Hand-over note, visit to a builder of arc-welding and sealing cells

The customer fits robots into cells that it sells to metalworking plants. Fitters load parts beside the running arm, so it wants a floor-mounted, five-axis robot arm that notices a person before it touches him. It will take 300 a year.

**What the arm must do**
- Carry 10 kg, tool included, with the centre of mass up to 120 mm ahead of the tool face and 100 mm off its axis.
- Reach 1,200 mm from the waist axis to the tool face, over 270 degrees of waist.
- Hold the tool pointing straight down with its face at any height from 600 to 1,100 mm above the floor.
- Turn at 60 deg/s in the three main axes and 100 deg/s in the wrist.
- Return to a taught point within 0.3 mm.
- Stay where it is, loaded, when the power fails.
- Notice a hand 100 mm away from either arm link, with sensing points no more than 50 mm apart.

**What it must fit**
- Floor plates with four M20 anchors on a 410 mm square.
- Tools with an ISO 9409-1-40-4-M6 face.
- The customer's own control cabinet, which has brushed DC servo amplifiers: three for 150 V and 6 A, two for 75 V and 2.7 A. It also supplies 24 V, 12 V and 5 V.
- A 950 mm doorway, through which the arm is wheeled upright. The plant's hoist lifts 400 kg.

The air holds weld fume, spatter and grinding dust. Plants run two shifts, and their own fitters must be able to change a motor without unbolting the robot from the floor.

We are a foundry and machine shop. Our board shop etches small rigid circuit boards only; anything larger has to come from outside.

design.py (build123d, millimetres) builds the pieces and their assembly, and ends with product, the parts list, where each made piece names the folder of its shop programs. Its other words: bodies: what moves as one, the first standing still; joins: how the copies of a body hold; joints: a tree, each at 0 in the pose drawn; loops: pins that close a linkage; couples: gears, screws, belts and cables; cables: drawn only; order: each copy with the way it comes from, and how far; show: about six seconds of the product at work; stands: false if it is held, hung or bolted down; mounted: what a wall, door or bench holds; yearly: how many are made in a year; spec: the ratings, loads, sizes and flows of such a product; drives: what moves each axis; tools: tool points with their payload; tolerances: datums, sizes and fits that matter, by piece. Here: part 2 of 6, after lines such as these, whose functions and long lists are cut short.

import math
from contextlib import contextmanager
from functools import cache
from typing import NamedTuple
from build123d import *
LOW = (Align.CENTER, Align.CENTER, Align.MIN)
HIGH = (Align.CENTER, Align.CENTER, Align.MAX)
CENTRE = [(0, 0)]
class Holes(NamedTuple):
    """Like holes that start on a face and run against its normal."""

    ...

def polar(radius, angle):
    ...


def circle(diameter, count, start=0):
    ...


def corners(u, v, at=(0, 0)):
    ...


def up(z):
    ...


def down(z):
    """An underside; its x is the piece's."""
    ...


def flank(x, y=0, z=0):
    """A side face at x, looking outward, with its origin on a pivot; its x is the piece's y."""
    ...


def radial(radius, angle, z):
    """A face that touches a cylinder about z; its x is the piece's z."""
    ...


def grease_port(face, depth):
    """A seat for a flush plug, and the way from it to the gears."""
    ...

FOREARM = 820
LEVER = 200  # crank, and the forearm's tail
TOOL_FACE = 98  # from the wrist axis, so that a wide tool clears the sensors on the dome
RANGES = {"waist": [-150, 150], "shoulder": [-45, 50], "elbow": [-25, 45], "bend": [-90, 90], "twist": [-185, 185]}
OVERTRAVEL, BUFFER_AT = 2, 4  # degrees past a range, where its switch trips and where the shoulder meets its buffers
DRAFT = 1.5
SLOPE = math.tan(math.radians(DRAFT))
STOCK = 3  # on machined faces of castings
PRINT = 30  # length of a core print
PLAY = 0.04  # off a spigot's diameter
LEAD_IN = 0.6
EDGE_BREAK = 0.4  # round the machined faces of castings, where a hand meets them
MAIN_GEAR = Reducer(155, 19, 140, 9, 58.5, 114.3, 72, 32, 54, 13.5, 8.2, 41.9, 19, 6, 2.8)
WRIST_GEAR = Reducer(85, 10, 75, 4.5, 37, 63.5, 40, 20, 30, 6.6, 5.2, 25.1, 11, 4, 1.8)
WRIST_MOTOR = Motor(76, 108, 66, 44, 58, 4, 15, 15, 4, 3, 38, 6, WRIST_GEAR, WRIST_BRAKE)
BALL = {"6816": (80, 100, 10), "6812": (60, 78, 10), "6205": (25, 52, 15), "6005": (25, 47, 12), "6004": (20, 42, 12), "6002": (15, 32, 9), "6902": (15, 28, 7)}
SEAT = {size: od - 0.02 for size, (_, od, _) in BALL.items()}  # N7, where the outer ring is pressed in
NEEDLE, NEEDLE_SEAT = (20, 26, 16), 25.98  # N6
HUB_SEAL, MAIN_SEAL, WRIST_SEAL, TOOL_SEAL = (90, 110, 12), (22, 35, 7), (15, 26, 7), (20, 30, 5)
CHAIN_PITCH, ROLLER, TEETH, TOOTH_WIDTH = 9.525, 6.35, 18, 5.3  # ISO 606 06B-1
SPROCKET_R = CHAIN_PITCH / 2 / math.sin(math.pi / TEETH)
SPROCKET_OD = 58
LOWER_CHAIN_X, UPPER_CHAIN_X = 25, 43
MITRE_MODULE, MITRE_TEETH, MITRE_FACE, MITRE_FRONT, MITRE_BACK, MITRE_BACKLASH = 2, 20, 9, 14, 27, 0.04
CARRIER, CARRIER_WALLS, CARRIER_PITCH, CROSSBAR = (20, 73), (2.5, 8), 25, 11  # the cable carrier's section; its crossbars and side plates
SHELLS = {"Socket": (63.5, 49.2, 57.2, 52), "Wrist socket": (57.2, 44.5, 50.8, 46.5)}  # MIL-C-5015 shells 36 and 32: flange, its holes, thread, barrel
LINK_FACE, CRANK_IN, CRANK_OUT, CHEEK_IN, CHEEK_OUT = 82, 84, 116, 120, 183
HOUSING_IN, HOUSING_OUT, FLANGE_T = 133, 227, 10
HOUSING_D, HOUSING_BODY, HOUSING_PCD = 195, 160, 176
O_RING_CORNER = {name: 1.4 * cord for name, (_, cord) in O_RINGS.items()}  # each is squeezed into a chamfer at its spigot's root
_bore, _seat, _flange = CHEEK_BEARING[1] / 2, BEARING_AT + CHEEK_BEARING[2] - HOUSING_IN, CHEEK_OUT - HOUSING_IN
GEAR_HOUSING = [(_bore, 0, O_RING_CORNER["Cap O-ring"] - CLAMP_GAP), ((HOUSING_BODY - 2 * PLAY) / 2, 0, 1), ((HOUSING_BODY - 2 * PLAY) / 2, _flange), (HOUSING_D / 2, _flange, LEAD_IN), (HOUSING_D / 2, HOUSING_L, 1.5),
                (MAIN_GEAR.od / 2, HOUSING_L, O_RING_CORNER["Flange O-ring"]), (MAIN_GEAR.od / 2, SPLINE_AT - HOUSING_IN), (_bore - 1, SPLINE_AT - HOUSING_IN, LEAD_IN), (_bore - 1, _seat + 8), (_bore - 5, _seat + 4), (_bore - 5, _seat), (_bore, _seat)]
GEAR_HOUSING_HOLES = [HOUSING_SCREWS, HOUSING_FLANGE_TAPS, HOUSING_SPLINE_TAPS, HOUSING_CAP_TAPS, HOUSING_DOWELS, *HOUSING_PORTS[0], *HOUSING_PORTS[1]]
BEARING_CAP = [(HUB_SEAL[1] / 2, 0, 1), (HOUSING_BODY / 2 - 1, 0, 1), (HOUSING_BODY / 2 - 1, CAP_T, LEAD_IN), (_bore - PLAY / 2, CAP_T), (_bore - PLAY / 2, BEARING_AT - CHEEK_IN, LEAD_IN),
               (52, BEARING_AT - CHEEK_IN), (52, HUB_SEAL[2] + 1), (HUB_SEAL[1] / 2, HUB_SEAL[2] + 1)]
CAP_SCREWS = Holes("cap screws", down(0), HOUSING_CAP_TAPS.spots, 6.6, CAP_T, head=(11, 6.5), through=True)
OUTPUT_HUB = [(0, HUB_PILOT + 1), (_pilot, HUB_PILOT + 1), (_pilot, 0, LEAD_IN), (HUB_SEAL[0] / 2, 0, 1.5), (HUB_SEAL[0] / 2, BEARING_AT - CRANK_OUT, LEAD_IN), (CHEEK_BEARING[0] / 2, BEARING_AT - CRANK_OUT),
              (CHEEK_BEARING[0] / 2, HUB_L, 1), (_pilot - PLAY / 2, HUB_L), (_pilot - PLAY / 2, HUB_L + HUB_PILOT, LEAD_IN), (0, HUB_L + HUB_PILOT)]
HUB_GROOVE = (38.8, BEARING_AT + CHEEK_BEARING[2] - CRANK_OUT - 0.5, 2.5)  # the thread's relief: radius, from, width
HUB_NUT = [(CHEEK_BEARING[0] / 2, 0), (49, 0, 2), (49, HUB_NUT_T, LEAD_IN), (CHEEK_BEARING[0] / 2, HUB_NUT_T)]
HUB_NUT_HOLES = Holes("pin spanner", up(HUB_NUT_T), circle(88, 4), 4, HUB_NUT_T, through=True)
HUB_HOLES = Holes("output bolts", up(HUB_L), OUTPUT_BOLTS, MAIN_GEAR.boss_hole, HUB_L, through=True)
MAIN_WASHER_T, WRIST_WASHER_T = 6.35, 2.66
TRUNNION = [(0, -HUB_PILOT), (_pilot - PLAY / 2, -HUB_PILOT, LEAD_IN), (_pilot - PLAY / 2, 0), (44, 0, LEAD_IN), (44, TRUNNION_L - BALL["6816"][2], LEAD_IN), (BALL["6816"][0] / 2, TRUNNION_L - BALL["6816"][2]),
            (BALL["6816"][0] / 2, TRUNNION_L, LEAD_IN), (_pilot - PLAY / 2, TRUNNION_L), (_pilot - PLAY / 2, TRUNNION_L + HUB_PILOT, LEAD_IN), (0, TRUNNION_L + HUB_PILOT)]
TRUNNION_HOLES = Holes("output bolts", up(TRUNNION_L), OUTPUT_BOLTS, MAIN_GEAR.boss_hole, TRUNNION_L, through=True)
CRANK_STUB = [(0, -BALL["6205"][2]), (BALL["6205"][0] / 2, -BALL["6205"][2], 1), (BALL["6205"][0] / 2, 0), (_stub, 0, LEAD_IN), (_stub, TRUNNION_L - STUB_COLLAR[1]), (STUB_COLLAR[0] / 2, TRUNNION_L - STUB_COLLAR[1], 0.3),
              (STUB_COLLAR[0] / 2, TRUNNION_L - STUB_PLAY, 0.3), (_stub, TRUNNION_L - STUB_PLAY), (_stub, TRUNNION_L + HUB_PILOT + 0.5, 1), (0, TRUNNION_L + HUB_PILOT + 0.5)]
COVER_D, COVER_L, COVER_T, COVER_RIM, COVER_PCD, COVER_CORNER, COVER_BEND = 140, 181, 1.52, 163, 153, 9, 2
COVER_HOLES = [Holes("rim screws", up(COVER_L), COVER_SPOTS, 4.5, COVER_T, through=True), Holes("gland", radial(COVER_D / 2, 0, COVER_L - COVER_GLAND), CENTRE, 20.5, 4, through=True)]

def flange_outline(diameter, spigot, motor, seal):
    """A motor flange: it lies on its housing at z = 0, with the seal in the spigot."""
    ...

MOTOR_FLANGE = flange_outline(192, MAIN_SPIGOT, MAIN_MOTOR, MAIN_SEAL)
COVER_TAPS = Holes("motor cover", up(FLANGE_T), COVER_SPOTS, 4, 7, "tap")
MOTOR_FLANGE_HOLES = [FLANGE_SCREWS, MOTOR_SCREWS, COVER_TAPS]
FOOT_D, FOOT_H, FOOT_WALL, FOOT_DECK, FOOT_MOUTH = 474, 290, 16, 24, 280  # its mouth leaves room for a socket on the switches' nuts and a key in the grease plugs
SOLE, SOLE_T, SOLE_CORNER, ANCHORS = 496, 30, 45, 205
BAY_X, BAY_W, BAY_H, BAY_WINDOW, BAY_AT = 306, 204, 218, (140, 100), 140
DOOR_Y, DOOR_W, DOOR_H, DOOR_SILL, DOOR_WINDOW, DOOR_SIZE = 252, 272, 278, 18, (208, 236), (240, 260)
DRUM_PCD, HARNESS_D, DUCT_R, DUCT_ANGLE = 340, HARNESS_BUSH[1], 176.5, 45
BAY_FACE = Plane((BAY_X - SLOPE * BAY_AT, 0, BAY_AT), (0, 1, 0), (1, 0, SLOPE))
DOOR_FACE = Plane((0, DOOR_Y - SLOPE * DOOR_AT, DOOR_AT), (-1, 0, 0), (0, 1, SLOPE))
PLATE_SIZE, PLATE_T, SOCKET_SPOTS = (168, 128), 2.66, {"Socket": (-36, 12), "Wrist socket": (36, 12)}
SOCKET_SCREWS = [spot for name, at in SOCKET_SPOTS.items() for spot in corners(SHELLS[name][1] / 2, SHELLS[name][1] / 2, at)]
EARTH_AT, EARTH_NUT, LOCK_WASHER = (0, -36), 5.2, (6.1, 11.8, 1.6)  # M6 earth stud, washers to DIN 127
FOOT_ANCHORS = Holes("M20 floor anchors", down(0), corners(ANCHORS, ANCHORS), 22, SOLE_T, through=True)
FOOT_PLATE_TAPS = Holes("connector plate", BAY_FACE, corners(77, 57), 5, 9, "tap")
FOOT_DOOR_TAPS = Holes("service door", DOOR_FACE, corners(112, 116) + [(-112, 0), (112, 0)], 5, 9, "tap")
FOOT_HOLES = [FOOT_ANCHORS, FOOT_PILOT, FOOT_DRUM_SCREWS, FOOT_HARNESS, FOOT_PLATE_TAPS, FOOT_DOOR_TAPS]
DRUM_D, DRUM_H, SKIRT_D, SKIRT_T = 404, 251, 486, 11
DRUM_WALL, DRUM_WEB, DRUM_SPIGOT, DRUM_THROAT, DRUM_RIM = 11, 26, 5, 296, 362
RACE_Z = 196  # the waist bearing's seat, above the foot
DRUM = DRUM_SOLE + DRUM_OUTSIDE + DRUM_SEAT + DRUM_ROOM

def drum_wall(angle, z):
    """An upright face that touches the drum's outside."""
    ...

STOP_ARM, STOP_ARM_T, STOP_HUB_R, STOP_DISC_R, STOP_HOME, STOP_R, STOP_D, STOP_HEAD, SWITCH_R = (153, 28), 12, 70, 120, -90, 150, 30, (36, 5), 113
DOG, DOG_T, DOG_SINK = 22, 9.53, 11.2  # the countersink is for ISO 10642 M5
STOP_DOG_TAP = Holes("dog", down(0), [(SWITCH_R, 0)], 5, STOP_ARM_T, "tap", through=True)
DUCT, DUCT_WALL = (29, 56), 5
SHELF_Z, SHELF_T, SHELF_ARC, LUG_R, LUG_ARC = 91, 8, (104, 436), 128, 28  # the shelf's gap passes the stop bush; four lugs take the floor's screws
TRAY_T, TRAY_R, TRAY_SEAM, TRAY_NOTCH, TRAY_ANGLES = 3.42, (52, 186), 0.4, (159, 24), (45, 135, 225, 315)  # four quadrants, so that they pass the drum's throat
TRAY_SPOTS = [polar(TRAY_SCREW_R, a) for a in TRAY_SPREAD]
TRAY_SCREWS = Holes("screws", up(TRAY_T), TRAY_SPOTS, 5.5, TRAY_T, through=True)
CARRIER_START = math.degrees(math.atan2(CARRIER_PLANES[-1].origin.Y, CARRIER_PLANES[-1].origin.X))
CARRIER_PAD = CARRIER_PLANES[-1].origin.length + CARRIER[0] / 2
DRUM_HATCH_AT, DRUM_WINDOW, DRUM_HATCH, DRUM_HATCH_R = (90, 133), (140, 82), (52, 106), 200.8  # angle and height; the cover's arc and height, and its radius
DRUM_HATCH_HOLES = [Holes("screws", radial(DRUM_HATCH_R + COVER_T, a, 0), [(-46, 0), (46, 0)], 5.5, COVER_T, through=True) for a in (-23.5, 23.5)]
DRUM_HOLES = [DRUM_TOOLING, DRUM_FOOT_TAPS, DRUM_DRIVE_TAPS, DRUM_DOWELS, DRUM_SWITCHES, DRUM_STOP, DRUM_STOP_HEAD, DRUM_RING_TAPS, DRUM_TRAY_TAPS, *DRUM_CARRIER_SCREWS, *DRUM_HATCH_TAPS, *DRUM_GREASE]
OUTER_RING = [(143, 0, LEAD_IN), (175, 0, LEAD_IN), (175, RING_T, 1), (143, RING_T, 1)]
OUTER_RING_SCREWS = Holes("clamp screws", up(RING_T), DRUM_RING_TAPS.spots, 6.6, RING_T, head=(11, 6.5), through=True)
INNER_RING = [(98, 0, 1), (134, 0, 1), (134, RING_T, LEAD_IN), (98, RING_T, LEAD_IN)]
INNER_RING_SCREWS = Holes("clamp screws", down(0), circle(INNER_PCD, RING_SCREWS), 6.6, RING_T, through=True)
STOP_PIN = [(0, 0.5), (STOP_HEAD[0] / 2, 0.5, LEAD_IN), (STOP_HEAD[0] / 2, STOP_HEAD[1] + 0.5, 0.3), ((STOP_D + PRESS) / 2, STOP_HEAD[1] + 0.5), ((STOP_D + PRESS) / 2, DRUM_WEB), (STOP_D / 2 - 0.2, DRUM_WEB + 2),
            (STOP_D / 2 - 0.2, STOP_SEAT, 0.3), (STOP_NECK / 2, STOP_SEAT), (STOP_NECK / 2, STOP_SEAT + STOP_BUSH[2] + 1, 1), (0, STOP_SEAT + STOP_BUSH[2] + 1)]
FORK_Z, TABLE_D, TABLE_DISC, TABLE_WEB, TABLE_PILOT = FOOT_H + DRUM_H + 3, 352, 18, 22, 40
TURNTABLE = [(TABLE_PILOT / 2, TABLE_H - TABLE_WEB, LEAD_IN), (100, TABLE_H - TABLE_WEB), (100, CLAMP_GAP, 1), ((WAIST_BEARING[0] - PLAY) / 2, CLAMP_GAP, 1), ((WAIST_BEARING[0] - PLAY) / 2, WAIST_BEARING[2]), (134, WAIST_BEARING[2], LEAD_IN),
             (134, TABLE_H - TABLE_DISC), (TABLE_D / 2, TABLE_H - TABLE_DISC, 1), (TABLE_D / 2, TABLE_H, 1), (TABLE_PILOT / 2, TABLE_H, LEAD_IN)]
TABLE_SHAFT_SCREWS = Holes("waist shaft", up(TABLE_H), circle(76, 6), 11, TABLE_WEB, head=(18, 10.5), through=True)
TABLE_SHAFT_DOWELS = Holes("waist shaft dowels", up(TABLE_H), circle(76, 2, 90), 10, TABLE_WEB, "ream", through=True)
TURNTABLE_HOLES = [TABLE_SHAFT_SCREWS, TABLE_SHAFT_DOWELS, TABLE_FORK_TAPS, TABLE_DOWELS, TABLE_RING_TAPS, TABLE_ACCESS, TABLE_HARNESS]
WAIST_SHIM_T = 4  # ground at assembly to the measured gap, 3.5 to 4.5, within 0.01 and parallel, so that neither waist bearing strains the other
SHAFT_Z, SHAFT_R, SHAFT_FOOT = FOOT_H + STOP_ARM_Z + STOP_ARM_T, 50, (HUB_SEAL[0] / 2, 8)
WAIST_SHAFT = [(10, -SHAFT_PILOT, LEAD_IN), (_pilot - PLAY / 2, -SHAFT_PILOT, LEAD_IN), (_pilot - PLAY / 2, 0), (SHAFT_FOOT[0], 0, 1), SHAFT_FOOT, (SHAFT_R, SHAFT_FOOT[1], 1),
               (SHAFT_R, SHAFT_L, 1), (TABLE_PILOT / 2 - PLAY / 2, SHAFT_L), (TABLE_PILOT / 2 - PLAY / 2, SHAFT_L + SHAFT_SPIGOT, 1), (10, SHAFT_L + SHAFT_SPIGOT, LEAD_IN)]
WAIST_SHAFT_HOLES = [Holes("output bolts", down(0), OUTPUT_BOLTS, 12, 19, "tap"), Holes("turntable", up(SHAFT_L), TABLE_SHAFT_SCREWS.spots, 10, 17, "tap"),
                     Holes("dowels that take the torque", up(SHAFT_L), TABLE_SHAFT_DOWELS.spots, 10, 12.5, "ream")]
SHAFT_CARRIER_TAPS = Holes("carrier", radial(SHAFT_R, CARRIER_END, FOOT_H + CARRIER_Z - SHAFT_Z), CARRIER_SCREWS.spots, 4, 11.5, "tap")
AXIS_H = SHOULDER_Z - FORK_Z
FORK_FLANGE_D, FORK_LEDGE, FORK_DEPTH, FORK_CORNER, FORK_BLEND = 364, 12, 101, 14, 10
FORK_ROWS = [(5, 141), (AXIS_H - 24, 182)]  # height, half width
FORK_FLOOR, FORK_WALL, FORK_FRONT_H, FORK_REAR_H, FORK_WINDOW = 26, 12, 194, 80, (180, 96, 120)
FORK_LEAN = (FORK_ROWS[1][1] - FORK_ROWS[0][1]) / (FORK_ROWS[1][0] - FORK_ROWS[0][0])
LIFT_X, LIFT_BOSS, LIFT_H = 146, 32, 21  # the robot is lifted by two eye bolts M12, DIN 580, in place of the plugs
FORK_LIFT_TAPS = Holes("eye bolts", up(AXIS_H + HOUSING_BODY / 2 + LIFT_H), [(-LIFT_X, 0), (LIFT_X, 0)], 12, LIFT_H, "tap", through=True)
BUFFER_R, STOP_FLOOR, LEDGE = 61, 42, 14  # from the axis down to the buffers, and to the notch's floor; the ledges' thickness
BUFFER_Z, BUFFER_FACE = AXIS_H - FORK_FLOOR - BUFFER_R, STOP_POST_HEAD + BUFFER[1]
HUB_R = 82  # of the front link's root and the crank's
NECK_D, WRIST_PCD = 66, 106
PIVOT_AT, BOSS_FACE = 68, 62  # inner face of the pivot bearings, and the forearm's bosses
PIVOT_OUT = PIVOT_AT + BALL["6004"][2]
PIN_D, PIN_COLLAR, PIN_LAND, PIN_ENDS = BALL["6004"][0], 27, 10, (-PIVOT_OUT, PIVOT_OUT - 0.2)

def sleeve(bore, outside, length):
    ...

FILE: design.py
# ---------------------------------------------------------------- forearm, with its origin on the elbow; under the skin

ARM_HALF, ARM_HIGH, ARM_WALL, ARM_CORNER, ARM_END_R = 61, 44, 6, 12, 43
NOSE_GAP, TAIL_GAP, IDLER_FACE = 55, 92, 49
ARM_HATCH, ARM_HATCH_SPOTS = (96, 84, -120), corners(30, 51)  # width, length, middle: under both turnbuckles, where the skin is open below
NOSE_BEARING, CUP_D, CUP_FLANGE, NOSE_SLOT = 56, 40, 62, 18  # the wrist is slid in through a slot in each cheek, and held by two bearing cups
NOSE_FACE = NOSE_BEARING + BALL["6002"][2]
ARM_PADS = [(LEVER, 48), (0, 48), (-FOREARM, CUP_FLANGE + 2)]  # y, diameter
ARM_PINS = [Holes("pivot pin", flank(BOSS_FACE, y), CENTRE, PIN_D, 2 * BOSS_FACE, "ream", through=True) for y in (0, LEVER)]
ARM_NOSE = {side: [Holes("bearing cup", face, CENTRE, CUP_D, BOSS_FACE - ARM_HALF + ARM_WALL + 1, "bore", through=True), Holes("cup screws", face, circle(52, 4, 45), 4, BOSS_FACE - ARM_HALF + ARM_WALL + 1, "tap", through=True)]
            for side in (-1, 1) for face in [flank(side * BOSS_FACE, -FOREARM)]}
ARM_HATCH_TAPS = Holes("hatch", Plane((0, ARM_HATCH[2], -ARM_HIGH), (1, 0, 0), (0, 0, -1)), ARM_HATCH_SPOTS, 4, ARM_WALL + 1, "tap", through=True)
ARM_TOOLING = Holes("tooling holes", up(ARM_HIGH), [(0, ARM_HATCH[2]), (0, 104), (0, 160)], 6.6, ARM_WALL, through=True)
CUP_T, _seat = NOSE_FACE - BOSS_FACE, NOSE_BEARING - BOSS_FACE
BEARING_CUP = [(14.5, _seat - 1.5), ((CUP_D - PLAY / 2) / 2, _seat - 1.5, LEAD_IN), ((CUP_D - PLAY / 2) / 2, 0), (CUP_FLANGE / 2, 0, 0.3), (CUP_FLANGE / 2, CUP_T, LEAD_IN), (SEAT["6002"] / 2, CUP_T, LEAD_IN), (SEAT["6002"] / 2, _seat), (14.5, _seat)]
CUP_SCREWS = Holes("cup screws", up(CUP_T), ARM_NOSE[1][1].spots, 4.5, CUP_T, through=True)

# ---------------------------------------------------------------- wrist drives, on the crank's rear pivot; stations from the middle

NECK_IN, WRIST_FLEX_AT, WRIST_OUT, WRIST_SPIGOT, WRIST_HOUSING_D = 54, 136, 178, 4, 124
INNER_AT, OUTER_AT, CAVITY_AT, FLAG_AT = 58, 96, 120, 131
WRIST_SPLINE_AT = WRIST_FLEX_AT + WRIST_GEAR.cup
WRIST_HOUSING = [(r, s - CRANK_OUT, *more) for r, s, *more in [
    (BALL["6004"][1] / 2, NECK_IN, LEAD_IN), (BALL["6812"][0] / 2, NECK_IN, 1), (BALL["6812"][0] / 2, PIVOT_OUT), ((NECK_D - PLAY) / 2, PIVOT_OUT, LEAD_IN), ((NECK_D - PLAY) / 2, CRANK_OUT), (WRIST_HOUSING_D / 2, CRANK_OUT, LEAD_IN),
    (WRIST_HOUSING_D / 2, WRIST_OUT, 1), (WRIST_GEAR.od / 2, WRIST_OUT, O_RING_CORNER["Wrist O-ring"]), (WRIST_GEAR.od / 2, WRIST_SPLINE_AT), (33.5, WRIST_SPLINE_AT, LEAD_IN), (33.5, CAVITY_AT), (BALL["6005"][1] / 2, CAVITY_AT, LEAD_IN),
    (BALL["6005"][1] / 2, OUTER_AT), (BALL["6004"][1] / 2, OUTER_AT, LEAD_IN)]]
WRIST_GROOVE = (49.5 / 2, OUTER_AT + BALL["6005"][2] - CRANK_OUT, 1.85)  # for DIN 472 47 x 1.75
WRIST_L, BOX_FLAT = WRIST_OUT - CRANK_OUT, 58
BOX_FACE = radial(BOX_FLAT, 180, WRIST_L / 2)
WRIST_HOUSING_SCREWS = Holes("screws to the crank", up(WRIST_L), circle(WRIST_PCD, 6, 30), 6.6, WRIST_L, head=(11, 26), through=True)
WRIST_FLANGE_TAPS = Holes("motor flange", up(WRIST_L), circle(WRIST_PCD, 3, 60), 5, 12, "tap")
WRIST_SPLINE_TAPS = Holes("circular spline", up(WRIST_SPLINE_AT - CRANK_OUT), circle(WRIST_GEAR.pcd, 12, 15), 4, 11, "tap")
WRIST_SWITCH_TAP = Holes("switch", BOX_FACE, [(FLAG_AT - CRANK_OUT - WRIST_L / 2, 0)], 8, BOX_FLAT - 32.5, "tap", pitch=1, through=True)
WRIST_BOX_TAPS = Holes("switch box", BOX_FACE, [(8, -11), (8, 11)], 4, 8, "tap")
WRIST_PORTS = [grease_port(radial(WRIST_HOUSING_D / 2, 0, station - CRANK_OUT), WRIST_HOUSING_D / 2 - r) for station, r in ((171, WRIST_GEAR.od / 2), (146, 33.5))]  # fill and drain
WRIST_HOUSING_HOLES = [WRIST_HOUSING_SCREWS, WRIST_FLANGE_TAPS, WRIST_SPLINE_TAPS, WRIST_SWITCH_TAP, WRIST_BOX_TAPS, *WRIST_PORTS[0], *WRIST_PORTS[1]]
BOX_SIZE, BOX_WALL, BOX_LID = (60, 84, 66), 3, 4
BOX_LID_SPOTS = corners(24, 36)

WRIST_FLANGE = flange_outline(COVER_RIM + 1, WRIST_SPIGOT, WRIST_MOTOR, WRIST_SEAL)
WRIST_FLANGE_SCREWS = Holes("screws to the housing", up(FLANGE_T), WRIST_FLANGE_TAPS.spots, 5.5, FLANGE_T, through=True)
WRIST_MOTOR_SCREWS = Holes("motor screws", up(FLANGE_T), circle(WRIST_MOTOR.pcd, 4, 45), 4.5, FLANGE_T + WRIST_SPIGOT, through=True)
WRIST_FLANGE_HOLES = [WRIST_FLANGE_SCREWS, WRIST_MOTOR_SCREWS, COVER_TAPS._replace(depth=FLANGE_T, through=True)]

# The end screw clamps sprocket, 6004, spacer and 6005 against the shaft's shoulder. The circlipped 6005 so locates the shaft both ways, and the 6004 floats in its H7 bore
SPROCKET_IN, SPACER_AT, SPACER_FLOOR = LOWER_CHAIN_X - TOOTH_WIDTH / 2, INNER_AT + BALL["6004"][2], 4
_small, _large = BALL["6004"][0] / 2 + 0.1, BALL["6005"][0] / 2 + 0.1
BEARING_SPACER = [(_small, 0, 0.3), (12.5, 0), (12.5, 1), (15, 1, 0.3), (15, OUTER_AT - SPACER_AT, 0.3), (_large, OUTER_AT - SPACER_AT, 0.3), (_large, SPACER_FLOOR), (_small, SPACER_FLOOR)]
# The shaft's collar is a cam. At 0 the middle of its lobe faces the switch, which so drops out just past either end of the bend's range;
# on both axes the lobe's edge is the mark by which the absolute encoder's zero is set
FLAG_D, FLAG_LOW, FLAG_LOBE = 50, WRIST_GEAR.boss / 2, RANGES["bend"][1]
SPROCKET_SHAFT = [(r, s - WRIST_FLEX_AT, *more) for r, s, *more in [
    (0, SPROCKET_IN + 0.5), (BALL["6004"][0] / 2, SPROCKET_IN + 0.5, LEAD_IN), (BALL["6004"][0] / 2, SPACER_AT + SPACER_FLOOR + 1), (BALL["6005"][0] / 2, SPACER_AT + SPACER_FLOOR + 1, LEAD_IN), (BALL["6005"][0] / 2, OUTER_AT + BALL["6005"][2]),
    (15.5, OUTER_AT + BALL["6005"][2], 0.3), (15.5, CAVITY_AT + 2), (FLAG_D / 2, CAVITY_AT + 2, LEAD_IN), (FLAG_D / 2, WRIST_FLEX_AT - 1), (FLAG_LOW - 0.5, WRIST_FLEX_AT - 1), (FLAG_LOW - 0.5, WRIST_FLEX_AT),
    ((WRIST_GEAR.bore - PLAY) / 2, WRIST_FLEX_AT),
    ((WRIST_GEAR.bore - PLAY) / 2, WRIST_FLEX_AT + 4, LEAD_IN), (0, WRIST_FLEX_AT + 4)]]
SPROCKET_SHAFT_TAPS = Holes("flexspline", up(0), circle(WRIST_GEAR.boss_pcd, 8, 22.5), 6, 9.6, "tap")
SPROCKET_SHAFT_END = Holes("end screw", down(SPROCKET_IN + 0.5 - WRIST_FLEX_AT), CENTRE, 8, 17, "tap")
SPROCKET_KEY = (6, 20, 3.5, 2.8)  # DIN 6885: width, length, depth in the shaft and in the hub
SPROCKET_KEY_FACE = radial(BALL["6004"][0] / 2, 0, 42 - WRIST_FLEX_AT)
TOOTH_EDGE, ROW = 1, TOOTH_WIDTH / 2
DRIVE_HUB = INNER_AT - LOWER_CHAIN_X
DRIVE_NOSE_R, DRIVE_NOSE = 12.5, 1  # the nose bears on the 6004's inner ring alone, and the keyway runs out through it
DRIVE_SPROCKET = [(10, -ROW, 0.3), (SPROCKET_OD / 2, -ROW, TOOTH_EDGE), (SPROCKET_OD / 2, ROW, TOOTH_EDGE), (17, ROW), (17, DRIVE_HUB - DRIVE_NOSE, 1), (DRIVE_NOSE_R, DRIVE_HUB - DRIVE_NOSE),
                  (DRIVE_NOSE_R, DRIVE_HUB), (10, DRIVE_HUB, LEAD_IN)]
IDLER_HUB_R, THRUST_D, THRUST_T, SIDE_PLAY = 20, 35, 2.75, 0.15  # the thrust washers lie in recesses of the idlers, which hold them on the axis
IDLER_FLOORS = (THRUST_T / 2 + SIDE_PLAY, IDLER_FACE - THRUST_T - SIDE_PLAY)
IDLER_IN, IDLER_OUT = 0.3, IDLER_FACE - 1
NEEDLE_AT, _cup, _recess = (2, IDLER_FACE - 3.5 - NEEDLE[2]), NEEDLE_SEAT / 2, THRUST_D / 2 + 0.1
IDLER = [(_recess, IDLER_IN, 0.3), (IDLER_HUB_R, IDLER_IN, LEAD_IN), (IDLER_HUB_R, LOWER_CHAIN_X - ROW), (SPROCKET_OD / 2, LOWER_CHAIN_X - ROW, TOOTH_EDGE), (SPROCKET_OD / 2, UPPER_CHAIN_X + ROW, TOOTH_EDGE),
         (IDLER_HUB_R, UPPER_CHAIN_X + ROW), (IDLER_HUB_R, IDLER_OUT, LEAD_IN), (_recess, IDLER_OUT, 0.3), (_recess, IDLER_FLOORS[1]), (_cup, IDLER_FLOORS[1], LEAD_IN), (_cup, NEEDLE_AT[1]), (11.5, NEEDLE_AT[1]),
         (11.5, NEEDLE_AT[0] + NEEDLE[2]), (_cup, NEEDLE_AT[0] + NEEDLE[2]), (_cup, IDLER_FLOORS[0], LEAD_IN), (_recess, IDLER_FLOORS[0])]
IDLER_GROOVE = (IDLER_HUB_R, LOWER_CHAIN_X + ROW, UPPER_CHAIN_X - LOWER_CHAIN_X - TOOTH_WIDTH)

# ---------------------------------------------------------------- wrist, with its origin on the bend axis; behind the dome

GEAR_GAP = 0.6  # the pocket's walls and floor stand clear of the mitre gears' backs with any shim
CASING_HALF, CASING_R, CASING_NOSE, CASING_BACK, CASING_TAIL, POCKET, POCKET_CORNER = 34, 64, 59, 26, 34, (2 * (MITRE_BACK + GEAR_GAP), 48), 8.5
POCKET_DEPTH = CASING_BACK + MITRE_BACK + GEAR_GAP
SHIM_T, BEND_PROUD, WRIST_SHAFT_D = 2, 2, BALL["6002"][0]  # the three shims are picked at assembly from 1.8 to 2.2, for the mitre gears' least backlash, and the two spacers beside the sprockets are faced to suit
CASING_FRONT, CASING_REAR = Plane((0, -CASING_NOSE, 0), (1, 0, 0), (0, -1, 0)), Plane((0, CASING_BACK, 0), (1, 0, 0), (0, 1, 0))
CASING_SPROCKET_TAPS = Holes("bend sprocket", flank(-CASING_HALF), circle(38, 6, 30), 4, 9.5, "tap", through=True)
CASING_DOWELS = Holes("dowels of the bend sprocket", flank(-CASING_HALF), circle(38, 2), 4, 9.5, "ream", through=True)
BEND_STOP = 142  # degrees from the rear: two screw heads, which meet the forearm's walls at a bend of 98 degrees, before the tool meets the skin
CASING_STOP_TAPS = [Holes("stop screw", Plane((0, *polar(CASING_R, a)), (1, 0, 0), (0, *polar(1, a))), CENTRE, 8, 18, "tap") for a in (BEND_STOP, -BEND_STOP)]
CASING_NOSE_TAPS = Holes("nose cap", CASING_FRONT, circle(42, 4, 45), 4, 9, "tap")
CASING_LID_TAPS = Holes("gear lid", CASING_REAR, corners(29, 28.5), 3, 8, "tap")
CASING_HOLES = [*[h for side in (-1, 1) for h in (Holes("cross shaft", flank(side * CASING_HALF), CENTRE, 25, CASING_HALF - MITRE_BACK, "mill", through=True),
                                                  Holes("casing bearing", flank(side * CASING_HALF), CENTRE, SEAT["6902"], BALL["6902"][2] - BEND_PROUD, "bore"))],
                Holes("tool shaft", CASING_FRONT, CENTRE, 27, CASING_NOSE - MITRE_BACK, "mill", through=True), Holes("tool bearings", CASING_FRONT, CENTRE, SEAT["6002"], CASING_NOSE - MITRE_BACK - SHIM_T, "bore"),
                CASING_SPROCKET_TAPS, CASING_DOWELS, CASING_NOSE_TAPS, CASING_LID_TAPS, *CASING_STOP_TAPS]
LID_T = 1.52
NOSE_CAP_T = 7.5
NOSE_CAP = [(13, 0), (26, 0, 0.3), (26, NOSE_CAP_T, LEAD_IN), (TOOL_SEAL[1] / 2, NOSE_CAP_T, LEAD_IN), (TOOL_SEAL[1] / 2, NOSE_CAP_T - TOOL_SEAL[2] - 0.5), (13, NOSE_CAP_T - TOOL_SEAL[2] - 0.5)]
NOSE_CAP_SCREWS = Holes("cap screws", up(NOSE_CAP_T), CASING_NOSE_TAPS.spots, 4.5, NOSE_CAP_T, head=(8, 3.5), through=True)
BEND_HUB = UPPER_CHAIN_X - CASING_HALF
BEND_SPROCKET = [(BALL["6902"][1] / 2 + PLAY / 2, -BEND_HUB, 0.3), (22.5, -BEND_HUB, 0.3), (22.5, -ROW), (SPROCKET_OD / 2, -ROW, TOOTH_EDGE), (SPROCKET_OD / 2, ROW, TOOTH_EDGE), (BALL["6902"][1] / 2 + PLAY / 2, ROW, LEAD_IN)]
BEND_SPROCKET_SCREWS = Holes("screws to the casing", up(ROW), CASING_SPROCKET_TAPS.spots, 4.5, BEND_HUB + ROW, through=True)
BEND_SPROCKET_DOWELS = Holes("dowels", up(ROW), CASING_DOWELS.spots, 4, BEND_HUB + ROW, "ream", through=True)  # reamed on into the casing, with the sprocket screwed to it
TWIST_IN, TWIST_OUT = BEND_PROUD - BEND_HUB, 8.4
TWIST_SPROCKET = [(WRIST_SHAFT_D / 2, TWIST_IN, LEAD_IN), (9.5, TWIST_IN), (9.5, TWIST_IN + 1), (14, TWIST_IN + 1, 0.3), (14, -ROW), (SPROCKET_OD / 2, -ROW, TOOTH_EDGE), (SPROCKET_OD / 2, ROW, TOOTH_EDGE), (13, ROW), (13, TWIST_OUT, 0.3),
                  (WRIST_SHAFT_D / 2, TWIST_OUT, 0.3)]
CROSS_END = NOSE_FACE - 0.8  # short of the bearings' faces, so that the end screws clamp the stack with any shim
CROSS_SHAFT = [(0, -CROSS_END), (WRIST_SHAFT_D / 2, -CROSS_END, LEAD_IN), (WRIST_SHAFT_D / 2, -MITRE_BACK), (9.5, -MITRE_BACK, 0.3), (9.5, MITRE_FRONT, 0.3), (WRIST_SHAFT_D / 2, MITRE_FRONT), (WRIST_SHAFT_D / 2, CROSS_END, LEAD_IN), (0, CROSS_END)]
CROSS_TAPS = [Holes("end screw", face, CENTRE, 6, 9.5, "tap") for face in (down(-CROSS_END), up(CROSS_END))]
MITRE_KEY, MITRE_SEAT = (5, 12, 3, 2.3), (5, 17, 3, 2.3)  # DIN 6885 B, square-ended, so that it bears over its whole length
MITRE_KEY_FACE = radial(WRIST_SHAFT_D / 2, 0, (MITRE_FRONT + MITRE_BACK) / 2)
TWIST_KEY_FACE = radial(WRIST_SHAFT_D / 2, 0, UPPER_CHAIN_X + TWIST_IN + MITRE_SEAT[1] / 2)  # the sprocket slides on its key to where the shim puts it
BEND_SPACER = sleeve(WRIST_SHAFT_D + 0.2, 19, NOSE_BEARING - CASING_HALF - BEND_PROUD)
TWIST_SPACER = sleeve(WRIST_SHAFT_D + 0.2, 20, NOSE_BEARING - UPPER_CHAIN_X - TWIST_OUT)
TOOL_SPACER = sleeve(WRIST_SHAFT_D + 0.2, 20, CASING_NOSE - MITRE_BACK - SHIM_T - 2 * BALL["6002"][2])
TOOL_D, TOOL_T, TOOL_RECESS = 50, 13, (25, 6)  # tool face to ISO 9409-1-40-4-M6
TOOL_END = MITRE_FRONT + 0.7  # short of the gear's face, so that the end screw clamps gear and bearings
TOOL_SHAFT = [(0, TOOL_END), (WRIST_SHAFT_D / 2, TOOL_END, LEAD_IN), (WRIST_SHAFT_D / 2, CASING_NOSE), (TOOL_SEAL[0] / 2, CASING_NOSE, LEAD_IN), (TOOL_SEAL[0] / 2, TOOL_FACE - TOOL_T), (TOOL_D / 2, TOOL_FACE - TOOL_T, LEAD_IN),
              (TOOL_D / 2, TOOL_FACE, LEAD_IN), (TOOL_RECESS[0] / 2, TOOL_FACE, LEAD_IN), (TOOL_RECESS[0] / 2, TOOL_FACE - TOOL_RECESS[1]), (0, TOOL_FACE - TOOL_RECESS[1])]
TOOL_END_TAP = Holes("end screw", down(TOOL_END), CENTRE, 5, 14, "tap")
TOOL_HOLES = [Holes("tool screws", up(TOOL_FACE), circle(40, 4, 45), 6, TOOL_T, "tap", through=True), Holes("tool dowel", up(TOOL_FACE), [(20, 0)], 6, TOOL_T, "ream", through=True)]

# ---------------------------------------------------------------- skin
# A sheet lies on z = 0 and runs along y; its two wings curl down. It is a polyester backing, formed warm, under a two-layer flexible circuit of polyimide, which a circuit house etches.
# The sensors are reflowed onto the circuit while it is flat and bare, and it is stuck onto the backing cold, so that no iron comes near the polyester

BACKING_T, SKIN_T = 0.7, 0.8
BACKING, CIRCUIT = (0, BACKING_T), (BACKING_T, SKIN_T)


class Wrap(NamedTuple):
    """Half of a sheet's section: a flat, a curl, a flat."""

    flat: float
    radius: float
    angle: float
    leg: float

    def at(self, run, y):
        """The outer face, at a distance round the sheet from its middle line."""
        side, past, mean = math.copysign(1, run), max(abs(run) - self.flat, 0), self.radius + BACKING_T / 2
        turn = min(math.degrees(past / mean), self.angle)
        on = Pos(side * min(abs(run), self.flat), y, -self.radius) * Rot(0, side * turn, 0)
        return on * Pos(side * (past - mean * math.radians(turn)), 0, self.radius + SKIN_T)

    def run(self, angle):
        return self.flat + (self.radius + BACKING_T / 2) * math.radians(angle)

    @property
    def half(self):
        return self.run(self.angle) + self.leg


FRONT_WRAP, FRONT_SKIN_Y, FRONT_SKIN, FRONT_SKIN_CUT, WINDOW = Wrap(57, 50, 90, 108), -95, (140, 572), (50, 58), (68, 434)
REAR_WRAP, REAR_SKIN_Y, REAR_SKIN, REAR_SKIN_CUT = Wrap(44, 50, 90, 94), 66, (196, 562), (30, 36)
TUBE_WRAP, HOOD_WRAP = Wrap(12, 74, 180, 11.5), Wrap(65, 55, 90, 62)
DOME_Y, TUBE_END, TUBE_RAKE = -835, -188, 40
HOOD_DIP, DIP_R = 2.5, 60  # the hood falls toward the tail, from a bend between the two slits
HOOD_SIDE, HOOD_END, HOOD_TAPER, FLAP_R, FLAP_ANGLE = 205, 256, 34, 36, 80
HOOD = Pos(0, TUBE_END, -DIP_R) * Rot(-HOOD_DIP, 0, 0) * Pos(0, -TUBE_END, DIP_R)
SLOT_HALF, SLOT_END = 27, -790
DOME_T, DOME_LAP, DOME_SLITS, DOME_SLIT, DOME_SLIT_FROM = 1.6, 10, (-54, -24, 6, 36, 62), 1.4, (41, 12)
SENSOR_PITCH, PAIR_GAP, SENSOR_H = 44, 13, 6
POST, POST_T, POST_TILT, POST_HOLE, NUT_T, THIN_NUT_T = 25.4, 10, 10, 4.5, 3.2, 2
FRONT_POSTS, REAR_POSTS, TUBE_POSTS, HOOD_POSTS = (190, 322, 410), (245, 333, 421), (-264, -528, -704), corners(28, 110, (0, 10))
# Each wing of the link sheets has three more posts on its link's flank, a little past the parting line, and each wing of the hood two on the forearm's
WING_AT, FRONT_WING_POSTS, REAR_WING_POSTS, HOOD_WING_POSTS = 15, (234, 366, 542), (245, 377, 509), (-168, 88)
MODULE, MODULE_T, MODULE_SPOTS = (62, 230), 0.8, [(0, -105), (0, 0), (0, 105)]
MODULE_LEAD, MODULE_RIBBONS = (18, -109), [(-25, -45), (-25, 30), (-25, 70)]  # its sockets: to the interface; to the columns, and two to the rows
FRONT_MODULE, REAR_MODULE, ARM_MODULE = 292, 338, -396
RIBBON_HOLES, GROMMET = (-22, 18, 58), (6, 9, 12, 1.6)  # on a sheet's middle line, from its module's middle; the grommet's bore, neck, flange and the flange's height
RIBBON_BUNDLE = 4.5  # a ribbon is split into its 15 cores to pass its grommet, and their crimped contacts are pushed into the plug afterward
FRONT_HOLES, REAR_HOLES, TUBE_HOLES = ([(0, middle + way * y) for y in RIBBON_HOLES] for middle, way in ((FRONT_MODULE, 1), (REAR_MODULE, 1), (ARM_MODULE, -1)))
WIRE, TRUNK, TRUNK_AT, EMITTER_R, DIODE = 0.5, 1, 8, 2.9, (6, 7, 3)
REAR_CLIP, ARM_CLIP = (31, 207), (14, -206)  # feet of the clips that hold their leads
PALE_LEAD, GREY_LEAD, LEAD_BUNDLE = 3.5, 5, 8
MODULE_LIFT, STUD_GRIP = POST_T + NUT_T, POST_T - 1
# Columns of sensor pairs on each wing: distance round the sheet, first row, rows. There are 478 pairs in all.
FRONT_COLUMNS = [(20, 168, 6), (60.5, 168, 6), (101, 168, 9), (141.5, 168, 9), (182, 168, 9), (222.5, 212, 8)]
REAR_COLUMNS = [(18 + 36 * k, 223, 8) for k in range(6)]
TUBE_COLUMNS = [(21.5, -770, 14), (64.5, -814, 15), (107.5, -814, 15), (150.5, -814, 14), (193.5, -814, 14), (236.5, -770, 13)]
HOOD_COLUMNS = [(18 + 37 * k, -166, rows) for k, rows in enumerate((10, 10, 9, 9, 9))]
DOME_PAIRS = [(76, a) for a in (-66, -39, -9, 21, 49)] + [(52, a) for a in (-39, -9, 21, 49)] + [(28, a) for a in (-35, 0, 35)]

# ---------------------------------------------------------------- sketches and features that many pieces share


def broken(points):
    """An outline with its chamfers worked out; rounded corners keep their radius."""
    out = []
    for before, (r, z, *edge), after in zip(points[-1:] + points, points, points[1:] + points[:1]):
        if edge and edge[0] > 0:
            out += [(r + (p[0] - r) * edge[0] / math.dist(p[:2], (r, z)), z + (p[1] - z) * edge[0] / math.dist(p[:2], (r, z))) for p in (before, after)]
        else:
            out.append((r, z, *edge))
    return out


def outline(points, plane=Plane.XZ):
    """A closed sketch through the points."""
    points = broken(list(points))
    with BuildSketch(plane) as sketch:
        with BuildLine():
            Polyline(*[p[:2] for p in points], close=True)
        make_face()
        for x, y, radius in (p for p in points if len(p) > 2):
            fillet(sketch.vertices().sort_by_distance((x, y, 0))[0], -radius)
    return sketch.sketch


def section(plane, half, low, high, corner):
    """A casting's section, widest on the parting line and drafted to both sides of it."""
    a, b = half - SLOPE * abs(low), half - SLOPE * high
    return outline([(half, 0), (b, high, -corner), (-b, high, -corner), (-half, 0), (-a, low, -corner), (a, low, -corner)], plane)


def slab(plane, u0, u1, v0, v1, corner):
    return outline([(u, v, -corner) for u, v in ((u0, v0), (u1, v0), (u1, v1), (u0, v1))], plane)


def ridged(half, reach):
    """A bar along z whose sides at x = +-half fall away from the parting plane y = 0 by the draft."""
    end = half - SLOPE * reach
    with BuildPart() as bar:
        extrude(outline([(half, 0), (end, reach), (-end, reach), (-half, 0), (-end, -reach), (end, -reach)], Plane.XY), reach, both=True)
    return bar.part


def pad(face, diameter, depth):
    """A boss that stands out to a face with its machining stock, as a shallow cone for draft."""
    r = diameter / 2
    with BuildPart() as boss:
        revolve(outline([(0, -depth), (r + 3, -depth), (r, STOCK - 1.5), (0, STOCK - 1.5 + 2 * r * SLOPE)]), Axis.Z)
    return face.location * boss.part


def face_off(face, diameter, stock=3 * STOCK):
    with Locations(face):
        Cylinder(diameter / 2, stock, align=LOW, mode=Mode.SUBTRACT)


def border(piece, face):
    """The outline of the largest flat that a piece has in a plane."""
    flats = [flat for flat in piece.faces().filter_by(face) if abs(face.to_local_coords(flat.center()).Z) < 0.01]
    return max(flats, key=lambda flat: flat.area).outer_wire()


def drill(*sets):
    """Cuts sets of holes; a hole that goes through is carried on past curved faces."""
    for h in sets:
        past = 1.5 * h.through
        with Locations(*[h.face.location * Pos(*spot) for spot in h.spots]):
            with Locations((0, 0, -h.depth - past)):
                Cylinder(h.d / 2, h.depth + past + 1, align=LOW, mode=Mode.SUBTRACT)
            if h.kind == "tap" and not h.through:
                Cylinder(h.core / 2, h.drilled, align=HIGH, mode=Mode.SUBTRACT)
            if h.head:
                Cylinder(h.head[0] / 2, h.head[1], align=HIGH, mode=Mode.SUBTRACT)
            if h.kind == "bore" and h.lead_in:
                Cone(h.d / 2, h.d / 2 + LEAD_IN, LEAD_IN, align=HIGH, mode=Mode.SUBTRACT)


def groove(radius, start, width, to):
    revolve(outline([(radius, start), (to, start), (to, start + width), (radius, start + width)]), Axis.Z, mode=Mode.SUBTRACT)


def sector(inner, outer, start, end, plane=Plane.XY):
    with BuildSketch(plane) as ring:
        with BuildLine():
            for r in (inner, outer):
                CenterArc((0, 0), r, start, end - start)
            for angle in (start, end):
                Line(polar(inner, angle), polar(outer, angle))
        make_face()
    return ring.sketch


def ledges(face, near, far):
    """Two points on each of the lines, in the front link's hub, that lie a distance before and behind the axis when the buffers are met."""
    ends = ((-1, RANGES["shoulder"][1] + BUFFER_AT), (1, RANGES["shoulder"][0] - BUFFER_AT))
    return [[polar(math.hypot(face, drop), math.degrees(math.atan2(-drop, side * face)) - turn) for drop in (near, far)] for side, turn in ends]


def stop_gap():
    """The room in that hub for the stop posts and their buffers."""
    (a, b), (c, d) = ledges(BUFFER_FACE, 0, HUB_R)
    with BuildSketch(Plane.YZ) as gap:
        add(outline([(0, 0), a, b, (b[0], -2 * HUB_R), (d[0], -2 * HUB_R), d, c], Plane.XY))
        Circle(STOP_FLOOR, mode=Mode.SUBTRACT)
    return gap.sketch


def keyseat(face, key):
    with BuildSketch(face) as seat:
        SlotOverall(key[1], key[0])
    extrude(seat.sketch, key[2], both=True, mode=Mode.SUBTRACT)


def keyway(bore, width, depth, length=400):
    Box(bore / 2 + depth, width, length, align=(Align.MIN, Align.CENTER, Align.CENTER), mode=Mode.SUBTRACT)


def tooth_gap():
    """ISO 606 tooth gap about +x: the seat's floor, and its end, the middle of the flank and the tip on the +y side."""
    seat, side, half = 0.505 * ROLLER, 0.12 * ROLLER * (TEETH + 2), math.radians(70 - 45 / TEETH)
    end = (SPROCKET_R - seat * math.cos(half), seat * math.sin(half))
    cx, cy = SPROCKET_R - (seat + side) * math.cos(half), (seat + side) * math.sin(half)
    far, r = math.hypot(cx, cy), SPROCKET_OD / 2 + 0.3
    turn = math.atan2(cy, cx) - math.acos((far**2 + r**2 - side**2) / (2 * far * r))
    tip = (r * math.cos(turn), r * math.sin(turn))
    mid = (math.atan2(end[1] - cy, end[0] - cx) + math.atan2(tip[1] - cy, tip[0] - cx)) / 2
    return (SPROCKET_R - seat, 0), end, (cx + side * math.cos(mid), cy + side * math.sin(mid)), tip


def cut_teeth(z, start):
    floor, end, mid, tip = tooth_gap()
    low = lambda p: (p[0], -p[1])
    with BuildSketch() as gap:
        with BuildLine():
            ThreePointArc(end, floor, low(end))
            ThreePointArc(low(end), low(mid), low(tip))
            Polyline(low(tip), (tip[0] + 1, -tip[1]), (tip[0] + 1, tip[1]), tip)
            ThreePointArc(tip, mid, end)
        make_face()
    with BuildSketch(up(z)) as gaps:
        with PolarLocations(0, TEETH, start):
            add(gap.sketch)
    extrude(gaps.sketch, ROW, both=True, mode=Mode.SUBTRACT)


def turned(points, *holes):
    with BuildPart() as piece:
        revolve(outline(points), Axis.Z)
        drill(*holes)
    return piece.part


def plate(size, corner, thickness, *holes):
    """A flat sheet; holes are (diameter, spots)."""
    with BuildPart() as piece:
        with BuildSketch():
            RectangleRounded(*size, corner)
            for d, spots in holes:
                with Locations(*spots):
                    Circle(d / 2, mode=Mode.SUBTRACT)
        extrude(amount=thickness)
    return piece.part

# ---------------------------------------------------------------- foot, drum and waist


@cache
def foot_outside():
    with BuildPart() as body:
        top = FOOT_H + STOCK
        revolve(outline([(0, -STOCK), (FOOT_D / 2 + SLOPE * STOCK, -STOCK), (FOOT_D / 2 - SLOPE * top, top, -3), (0, top)]), Axis.Z)
        extrude(slab(up(-STOCK), -SOLE / 2, SOLE / 2, -SOLE / 2, SOLE / 2, SOLE_CORNER), SOLE_T + STOCK, taper=DRAFT)
        extrude(slab(up(-STOCK), 100, BAY_X + SLOPE * STOCK, -BAY_W / 2, BAY_W / 2, 14), BAY_H + STOCK, taper=DRAFT)
        extrude(slab(up(-STOCK), -DOOR_W / 2, DOOR_W / 2, 100, DOOR_Y + SLOPE * STOCK, 14), DOOR_H + STOCK, taper=DRAFT)
        for height, radius in ((BAY_H, 6), (DOOR_H, 5), (SOLE_T, 5)):
            level = body.faces().filter_by(Plane.XY).filter_by_position(Axis.Z, height - 0.1, height + 0.1).edges()
            fillet([e for e in level if e.geom_type == GeomType.CIRCLE and abs(e.radius - FOOT_D / 2) < 10], radius)
    return body.part


@cache
def foot_room():
    with BuildPart() as room:
        r, roof, low = FOOT_D / 2 - FOOT_WALL, FOOT_H - FOOT_DECK, -STOCK - PRINT
        mouth = FOOT_MOUTH / 2 - STOCK - 1
        revolve(outline([(0, low), (r - SLOPE * PRINT, low), (r, -STOCK), (r - SLOPE * roof, roof, -14), (mouth, roof), (mouth - 2, FOOT_H + PRINT), (0, FOOT_H + PRINT)]), Axis.Z)
        extrude(slab(up(FOOT_WALL), 100, BAY_X - FOOT_WALL, FOOT_WALL - BAY_W / 2, BAY_W / 2 - FOOT_WALL, 8), BAY_H - 2 * FOOT_WALL, taper=DRAFT)
        extrude(slab(up(DOOR_SILL), FOOT_WALL - DOOR_W / 2, DOOR_W / 2 - FOOT_WALL, 100, DOOR_Y - FOOT_WALL, 12), DOOR_H - FOOT_WALL - DOOR_SILL, taper=DRAFT)
    return room.part


def foot_windows():
    with BuildPart() as windows:
        for face, (wide, high) in ((BAY_FACE, BAY_WINDOW), (DOOR_FACE, DOOR_WINDOW)):
            extrude(slab(face, -wide / 2, wide / 2, -high / 2, high / 2, 10), FOOT_WALL + 4, both=True)
    return windows.part


def make_foot():
    with BuildPart() as foot:
        add(foot_outside())
        add(foot_room(), mode=Mode.SUBTRACT)
        add(foot_windows(), mode=Mode.SUBTRACT)
        face_off(down(0), 2 * SOLE)
        face_off(up(FOOT_H), 2 * SOLE)
        for face in (down(0), up(FOOT_H)):
            chamfer(border(foot, face).edges(), EDGE_BREAK)
        drill(*FOOT_HOLES)
        with Locations(*[face.location * Pos(*spot) for face in (down(0), up(SOLE_T)) for spot in FOOT_ANCHORS.spots]):
            Cone(FOOT_ANCHORS.d / 2, FOOT_ANCHORS.d / 2 + EDGE_BREAK, EDGE_BREAK, align=HIGH, mode=Mode.SUBTRACT)
    return foot.part


def make_connector_plate():
    return plate(PLATE_SIZE, 6, PLATE_T, (5.5, FOOT_PLATE_TAPS.spots), *[(SHELLS[name][3] + 0.5, [at]) for name, at in SOCKET_SPOTS.items()], (4.5, SOCKET_SCREWS), (6.6, [EARTH_AT]))


def make_service_door():
    return plate(DOOR_SIZE, 6, PLATE_T, (5.5, FOOT_DOOR_TAPS.spots))


def duct(grow, low):
    """The harness's way up through the drum, or its wall."""
    deep, wide = (size / 2 + grow for size in DUCT)
    with BuildPart() as way:
        extrude(slab(up(low).rotated((0, 0, DUCT_ANGLE)), DUCT_R - deep, DUCT_R + deep, -wide, wide, 6 + grow), SHELF_Z - low)
    return way.part


@cache
def drum_fittings():
    """What is cast inside the drum's wall: the shelf with its lugs, the duct's wall, and the carrier's pad."""
    under, wall = up(SHELF_Z - SHELF_T), DRUM_D / 2 - DRUM_WALL + 2
    with BuildPart() as fittings:
        extrude(sector(DRUM_THROAT / 2, wall, *SHELF_ARC, under), SHELF_T)
        for middle in TRAY_ANGLES:
            extrude(sector(LUG_R, DRUM_THROAT / 2 + 1, middle - LUG_ARC / 2, middle + LUG_ARC / 2, under), SHELF_T)
        add(duct(DUCT_WALL, DRUM_WEB - 1))
        extrude(slab(up(SHELF_Z).rotated((0, 0, CARRIER_START)), CARRIER_PAD, wall + 1, 1 - CARRIER_PITCH / 2, CARRIER_PITCH / 2 - 1, 1), RACE_Z - SHELF_Z - 12)
    return fittings.part


def drum_window():
    with BuildPart() as window:
        wide, high = DRUM_WINDOW
        extrude(slab(drum_wall(*DRUM_HATCH_AT).offset(2), -high / 2, high / 2, -wide / 2, wide / 2, 10), -3 * DRUM_WALL)
    return window.part


def make_drum():
    with BuildPart() as drum:
        revolve(outline(DRUM), Axis.Z)
        add(drum_fittings())
        add(duct(0, -STOCK), mode=Mode.SUBTRACT)
        add(drum_window(), mode=Mode.SUBTRACT)
        drill(*DRUM_HOLES)
    return drum.part


def make_drum_hatch():
    """A plate, rolled to the drum."""
    arc, high = DRUM_HATCH
    with BuildPart() as hatch:
        extrude(sector(DRUM_HATCH_R, DRUM_HATCH_R + COVER_T, -arc / 2, arc / 2), high / 2, both=True)
        drill(*DRUM_HATCH_HOLES)
    return hatch.part


def tray_flat(notched):
    with BuildSketch() as plan:
        add(sector(*TRAY_R, TRAY_SEAM / 2 - 45, 45 - TRAY_SEAM / 2))
        if notched:
            add(sector(TRAY_NOTCH[0], DRUM_D / 2, -TRAY_NOTCH[1] / 2, TRAY_NOTCH[1] / 2), mode=Mode.SUBTRACT)
    return plan.face()


def tray(notched):
    with BuildPart() as quadrant:
        extrude(tray_flat(notched), TRAY_T, dir=(0, 0, 1))
        with Locations(*[(*spot, TRAY_T) for spot in TRAY_SPOTS]):
            CounterSinkHole(TRAY_SCREWS.d / 2, DOG_SINK / 2, counter_sink_angle=90)
    return quadrant.part


def make_carrier_floor():
    return tray(False)


def make_notched_carrier_floor():
    return tray(True)


def make_outer_clamp_ring():
    return turned(OUTER_RING, OUTER_RING_SCREWS)


def make_inner_clamp_ring():
    return turned(INNER_RING, INNER_RING_SCREWS)


def make_stop_pin():
    return turned(STOP_PIN)


def boss_holes(gear, thickness):
    """For the bolts of a flexspline, through a plate."""
    return Holes("output bolts", up(thickness), circle(gear.boss_pcd, 8), gear.boss_hole, thickness, through=True)


def stop_arm_flat():
    with BuildSketch() as plan:
        Circle(STOP_HUB_R)
        add(sector(STOP_HUB_R / 2, STOP_DISC_R, 0, 180))
        Rectangle(*STOP_ARM, align=(Align.MIN, Align.CENTER))
        fillet(plan.vertices().filter_by(lambda v: abs(v.Y) > 1 and v.X > 0), 4)
        Circle(MAIN_GEAR.bore / 2 + 0.25, mode=Mode.SUBTRACT)
    return plan.face()


def make_stop_arm():
    with BuildPart() as arm:
        extrude(stop_arm_flat(), STOP_ARM_T)
        drill(boss_holes(MAIN_GEAR, STOP_ARM_T), STOP_DOG_TAP)
    return arm.part


def make_turntable():
    return turned(TURNTABLE, *TURNTABLE_HOLES)


def make_waist_shaft():
    return turned(WAIST_SHAFT, *WAIST_SHAFT_HOLES, SHAFT_CARRIER_TAPS)


def make_waist_shim():
    with BuildPart() as shim:
        with BuildSketch():
            Circle(SHAFT_R - 1)
            Circle(TABLE_PILOT / 2 + 0.25, mode=Mode.SUBTRACT)
            with Locations(*TABLE_SHAFT_SCREWS.spots, *TABLE_SHAFT_DOWELS.spots):
                Circle(TABLE_SHAFT_SCREWS.d / 2, mode=Mode.SUBTRACT)
        extrude(amount=WAIST_SHIM_T)
    return shim.part


# ---------------------------------------------------------------- main drive


def make_gear_housing():
    return turned(GEAR_HOUSING, *GEAR_HOUSING_HOLES)


def make_bearing_cap():
    return turned(BEARING_CAP, CAP_SCREWS)


def make_output_hub():
    with BuildPart() as hub:
        revolve(outline(OUTPUT_HUB), Axis.Z)
        groove(*HUB_GROOVE, HUB_SEAL[0] / 2)
        drill(HUB_HOLES)
    return hub.part


def make_hub_nut():
    return turned(HUB_NUT, HUB_NUT_HOLES)


def cup_washer_flat(gear):
    with BuildSketch() as plan:
        Circle(gear.boss / 2)
        Circle(gear.bore / 2 - 1, mode=Mode.SUBTRACT)
    return plan.face()


def cup_washer(gear, thickness):
    with BuildPart() as washer:
        extrude(cup_washer_flat(gear), thickness)
        drill(boss_holes(gear, thickness))
    return washer.part


def make_main_cup_washer():
    return cup_washer(MAIN_GEAR, MAIN_WASHER_T)


def make_wrist_cup_washer():
    return cup_washer(WRIST_GEAR, WRIST_WASHER_T)


def make_motor_flange():
    return turned(MOTOR_FLANGE, *MOTOR_FLANGE_HOLES)


def make_motor_cover():
    r, t = COVER_D / 2, COVER_T
    return turned([(0, 0), (r, 0, -COVER_CORNER), (r, COVER_L - t, -COVER_BEND), (COVER_RIM / 2, COVER_L - t), (COVER_RIM / 2, COVER_L), (r - t, COVER_L, -COVER_BEND - t), (r - t, t, t - COVER_CORNER), (0, t)], *COVER_HOLES)


def make_trunnion():
    return turned(TRUNNION, TRUNNION_HOLES)


def make_crank_stub():
    return turned(CRANK_STUB)


# ---------------------------------------------------------------- shoulder


def barrel(radius, half, edge):
    """A drum about x whose ends are drafted to both sides of y = 0; half is its least half length."""
    with BuildPart() as drum:
        Cylinder(radius, 3 * half, rotation=(0, 90, 0))
        for side in (-1, 1):
            split(bisect_by=Plane((side * (half + radius * SLOPE), 0, 0), z_dir=(-side, -SLOPE, 0)))
        fillet(drum.edges().filter_by(GeomType.ELLIPSE), edge)
        split(bisect_by=Plane.XZ, keep=Keep.BOTTOM)
        mirror(about=Plane.XZ)
    return drum.part


@cache
def fork_outside():
    r = FORK_FLANGE_D / 2
    with BuildPart() as flange:
        Cylinder(r, 6 * FORK_LEDGE)
        with Locations(Location((0, 0, FORK_LEDGE / 2), (0, 90, 0))):
            add(ridged(FORK_LEDGE / 2 + 0.8 + r * SLOPE, r + 1), mode=Mode.INTERSECT)
    with BuildPart() as body:
        rows = [(z, half, FORK_DEPTH) for z, half in FORK_ROWS] + [(AXIS_H + 14, FORK_ROWS[1][1], HOUSING_D / 2 - 3)]
        loft([section(up(z), half, -deep, deep, FORK_CORNER) for z, half, deep in rows], ruled=True)
        with Locations((0, 0, AXIS_H)):
            add(barrel(HOUSING_D / 2, CHEEK_OUT + 2.5, 2))
        add(flange.part)
        fillet([e for e in body.edges(Select.NEW) if e.center().Z > FORK_LEDGE], FORK_BLEND)
        for spot in FORK_LIFT_TAPS.spots:
            add(pad(FORK_LIFT_TAPS.face.shift_origin((*spot, FORK_LIFT_TAPS.face.origin.Z)), LIFT_BOSS, 8))
    return body.part


@cache
def fork_room():
    inside, top = FORK_DEPTH - FORK_WALL, AXIS_H + HOUSING_D / 2 + PRINT
    with BuildPart() as room:
        extrude(slab(up(FORK_FLOOR), -CHEEK_IN, CHEEK_IN, -inside, inside, 8), top - FORK_FLOOR - 10)
        pocket = [(z, FORK_ROWS[0][1] + FORK_LEAN * (z - FORK_ROWS[0][0]) - FORK_WALL) for z in (FORK_FLOOR + 14, AXIS_H - HOUSING_D / 2 - 4)]
        loft([section(up(z), half, 3 - inside, inside - 3, 8) for z, half in pocket], ruled=True)
        half = CHEEK_IN + SLOPE * (FORK_DEPTH + PRINT)
        for low, reach in ((FORK_FRONT_H, 1), (FORK_REAR_H, -1)):
            extrude(slab(Plane.XZ, -half, half, low - SLOPE * FORK_DEPTH, top, 16), reach * (FORK_DEPTH + PRINT), taper=DRAFT)
        wide, high, middle = FORK_WINDOW
        extrude(slab(Plane.XZ, -wide / 2, wide / 2, middle - high / 2, middle + high / 2, 16), FORK_DEPTH + PRINT, taper=DRAFT)
        with Locations((0, 0, AXIS_H)):
            add(barrel(HOUSING_BODY / 2 - STOCK, CHEEK_OUT + PRINT, 2))
    return room.part
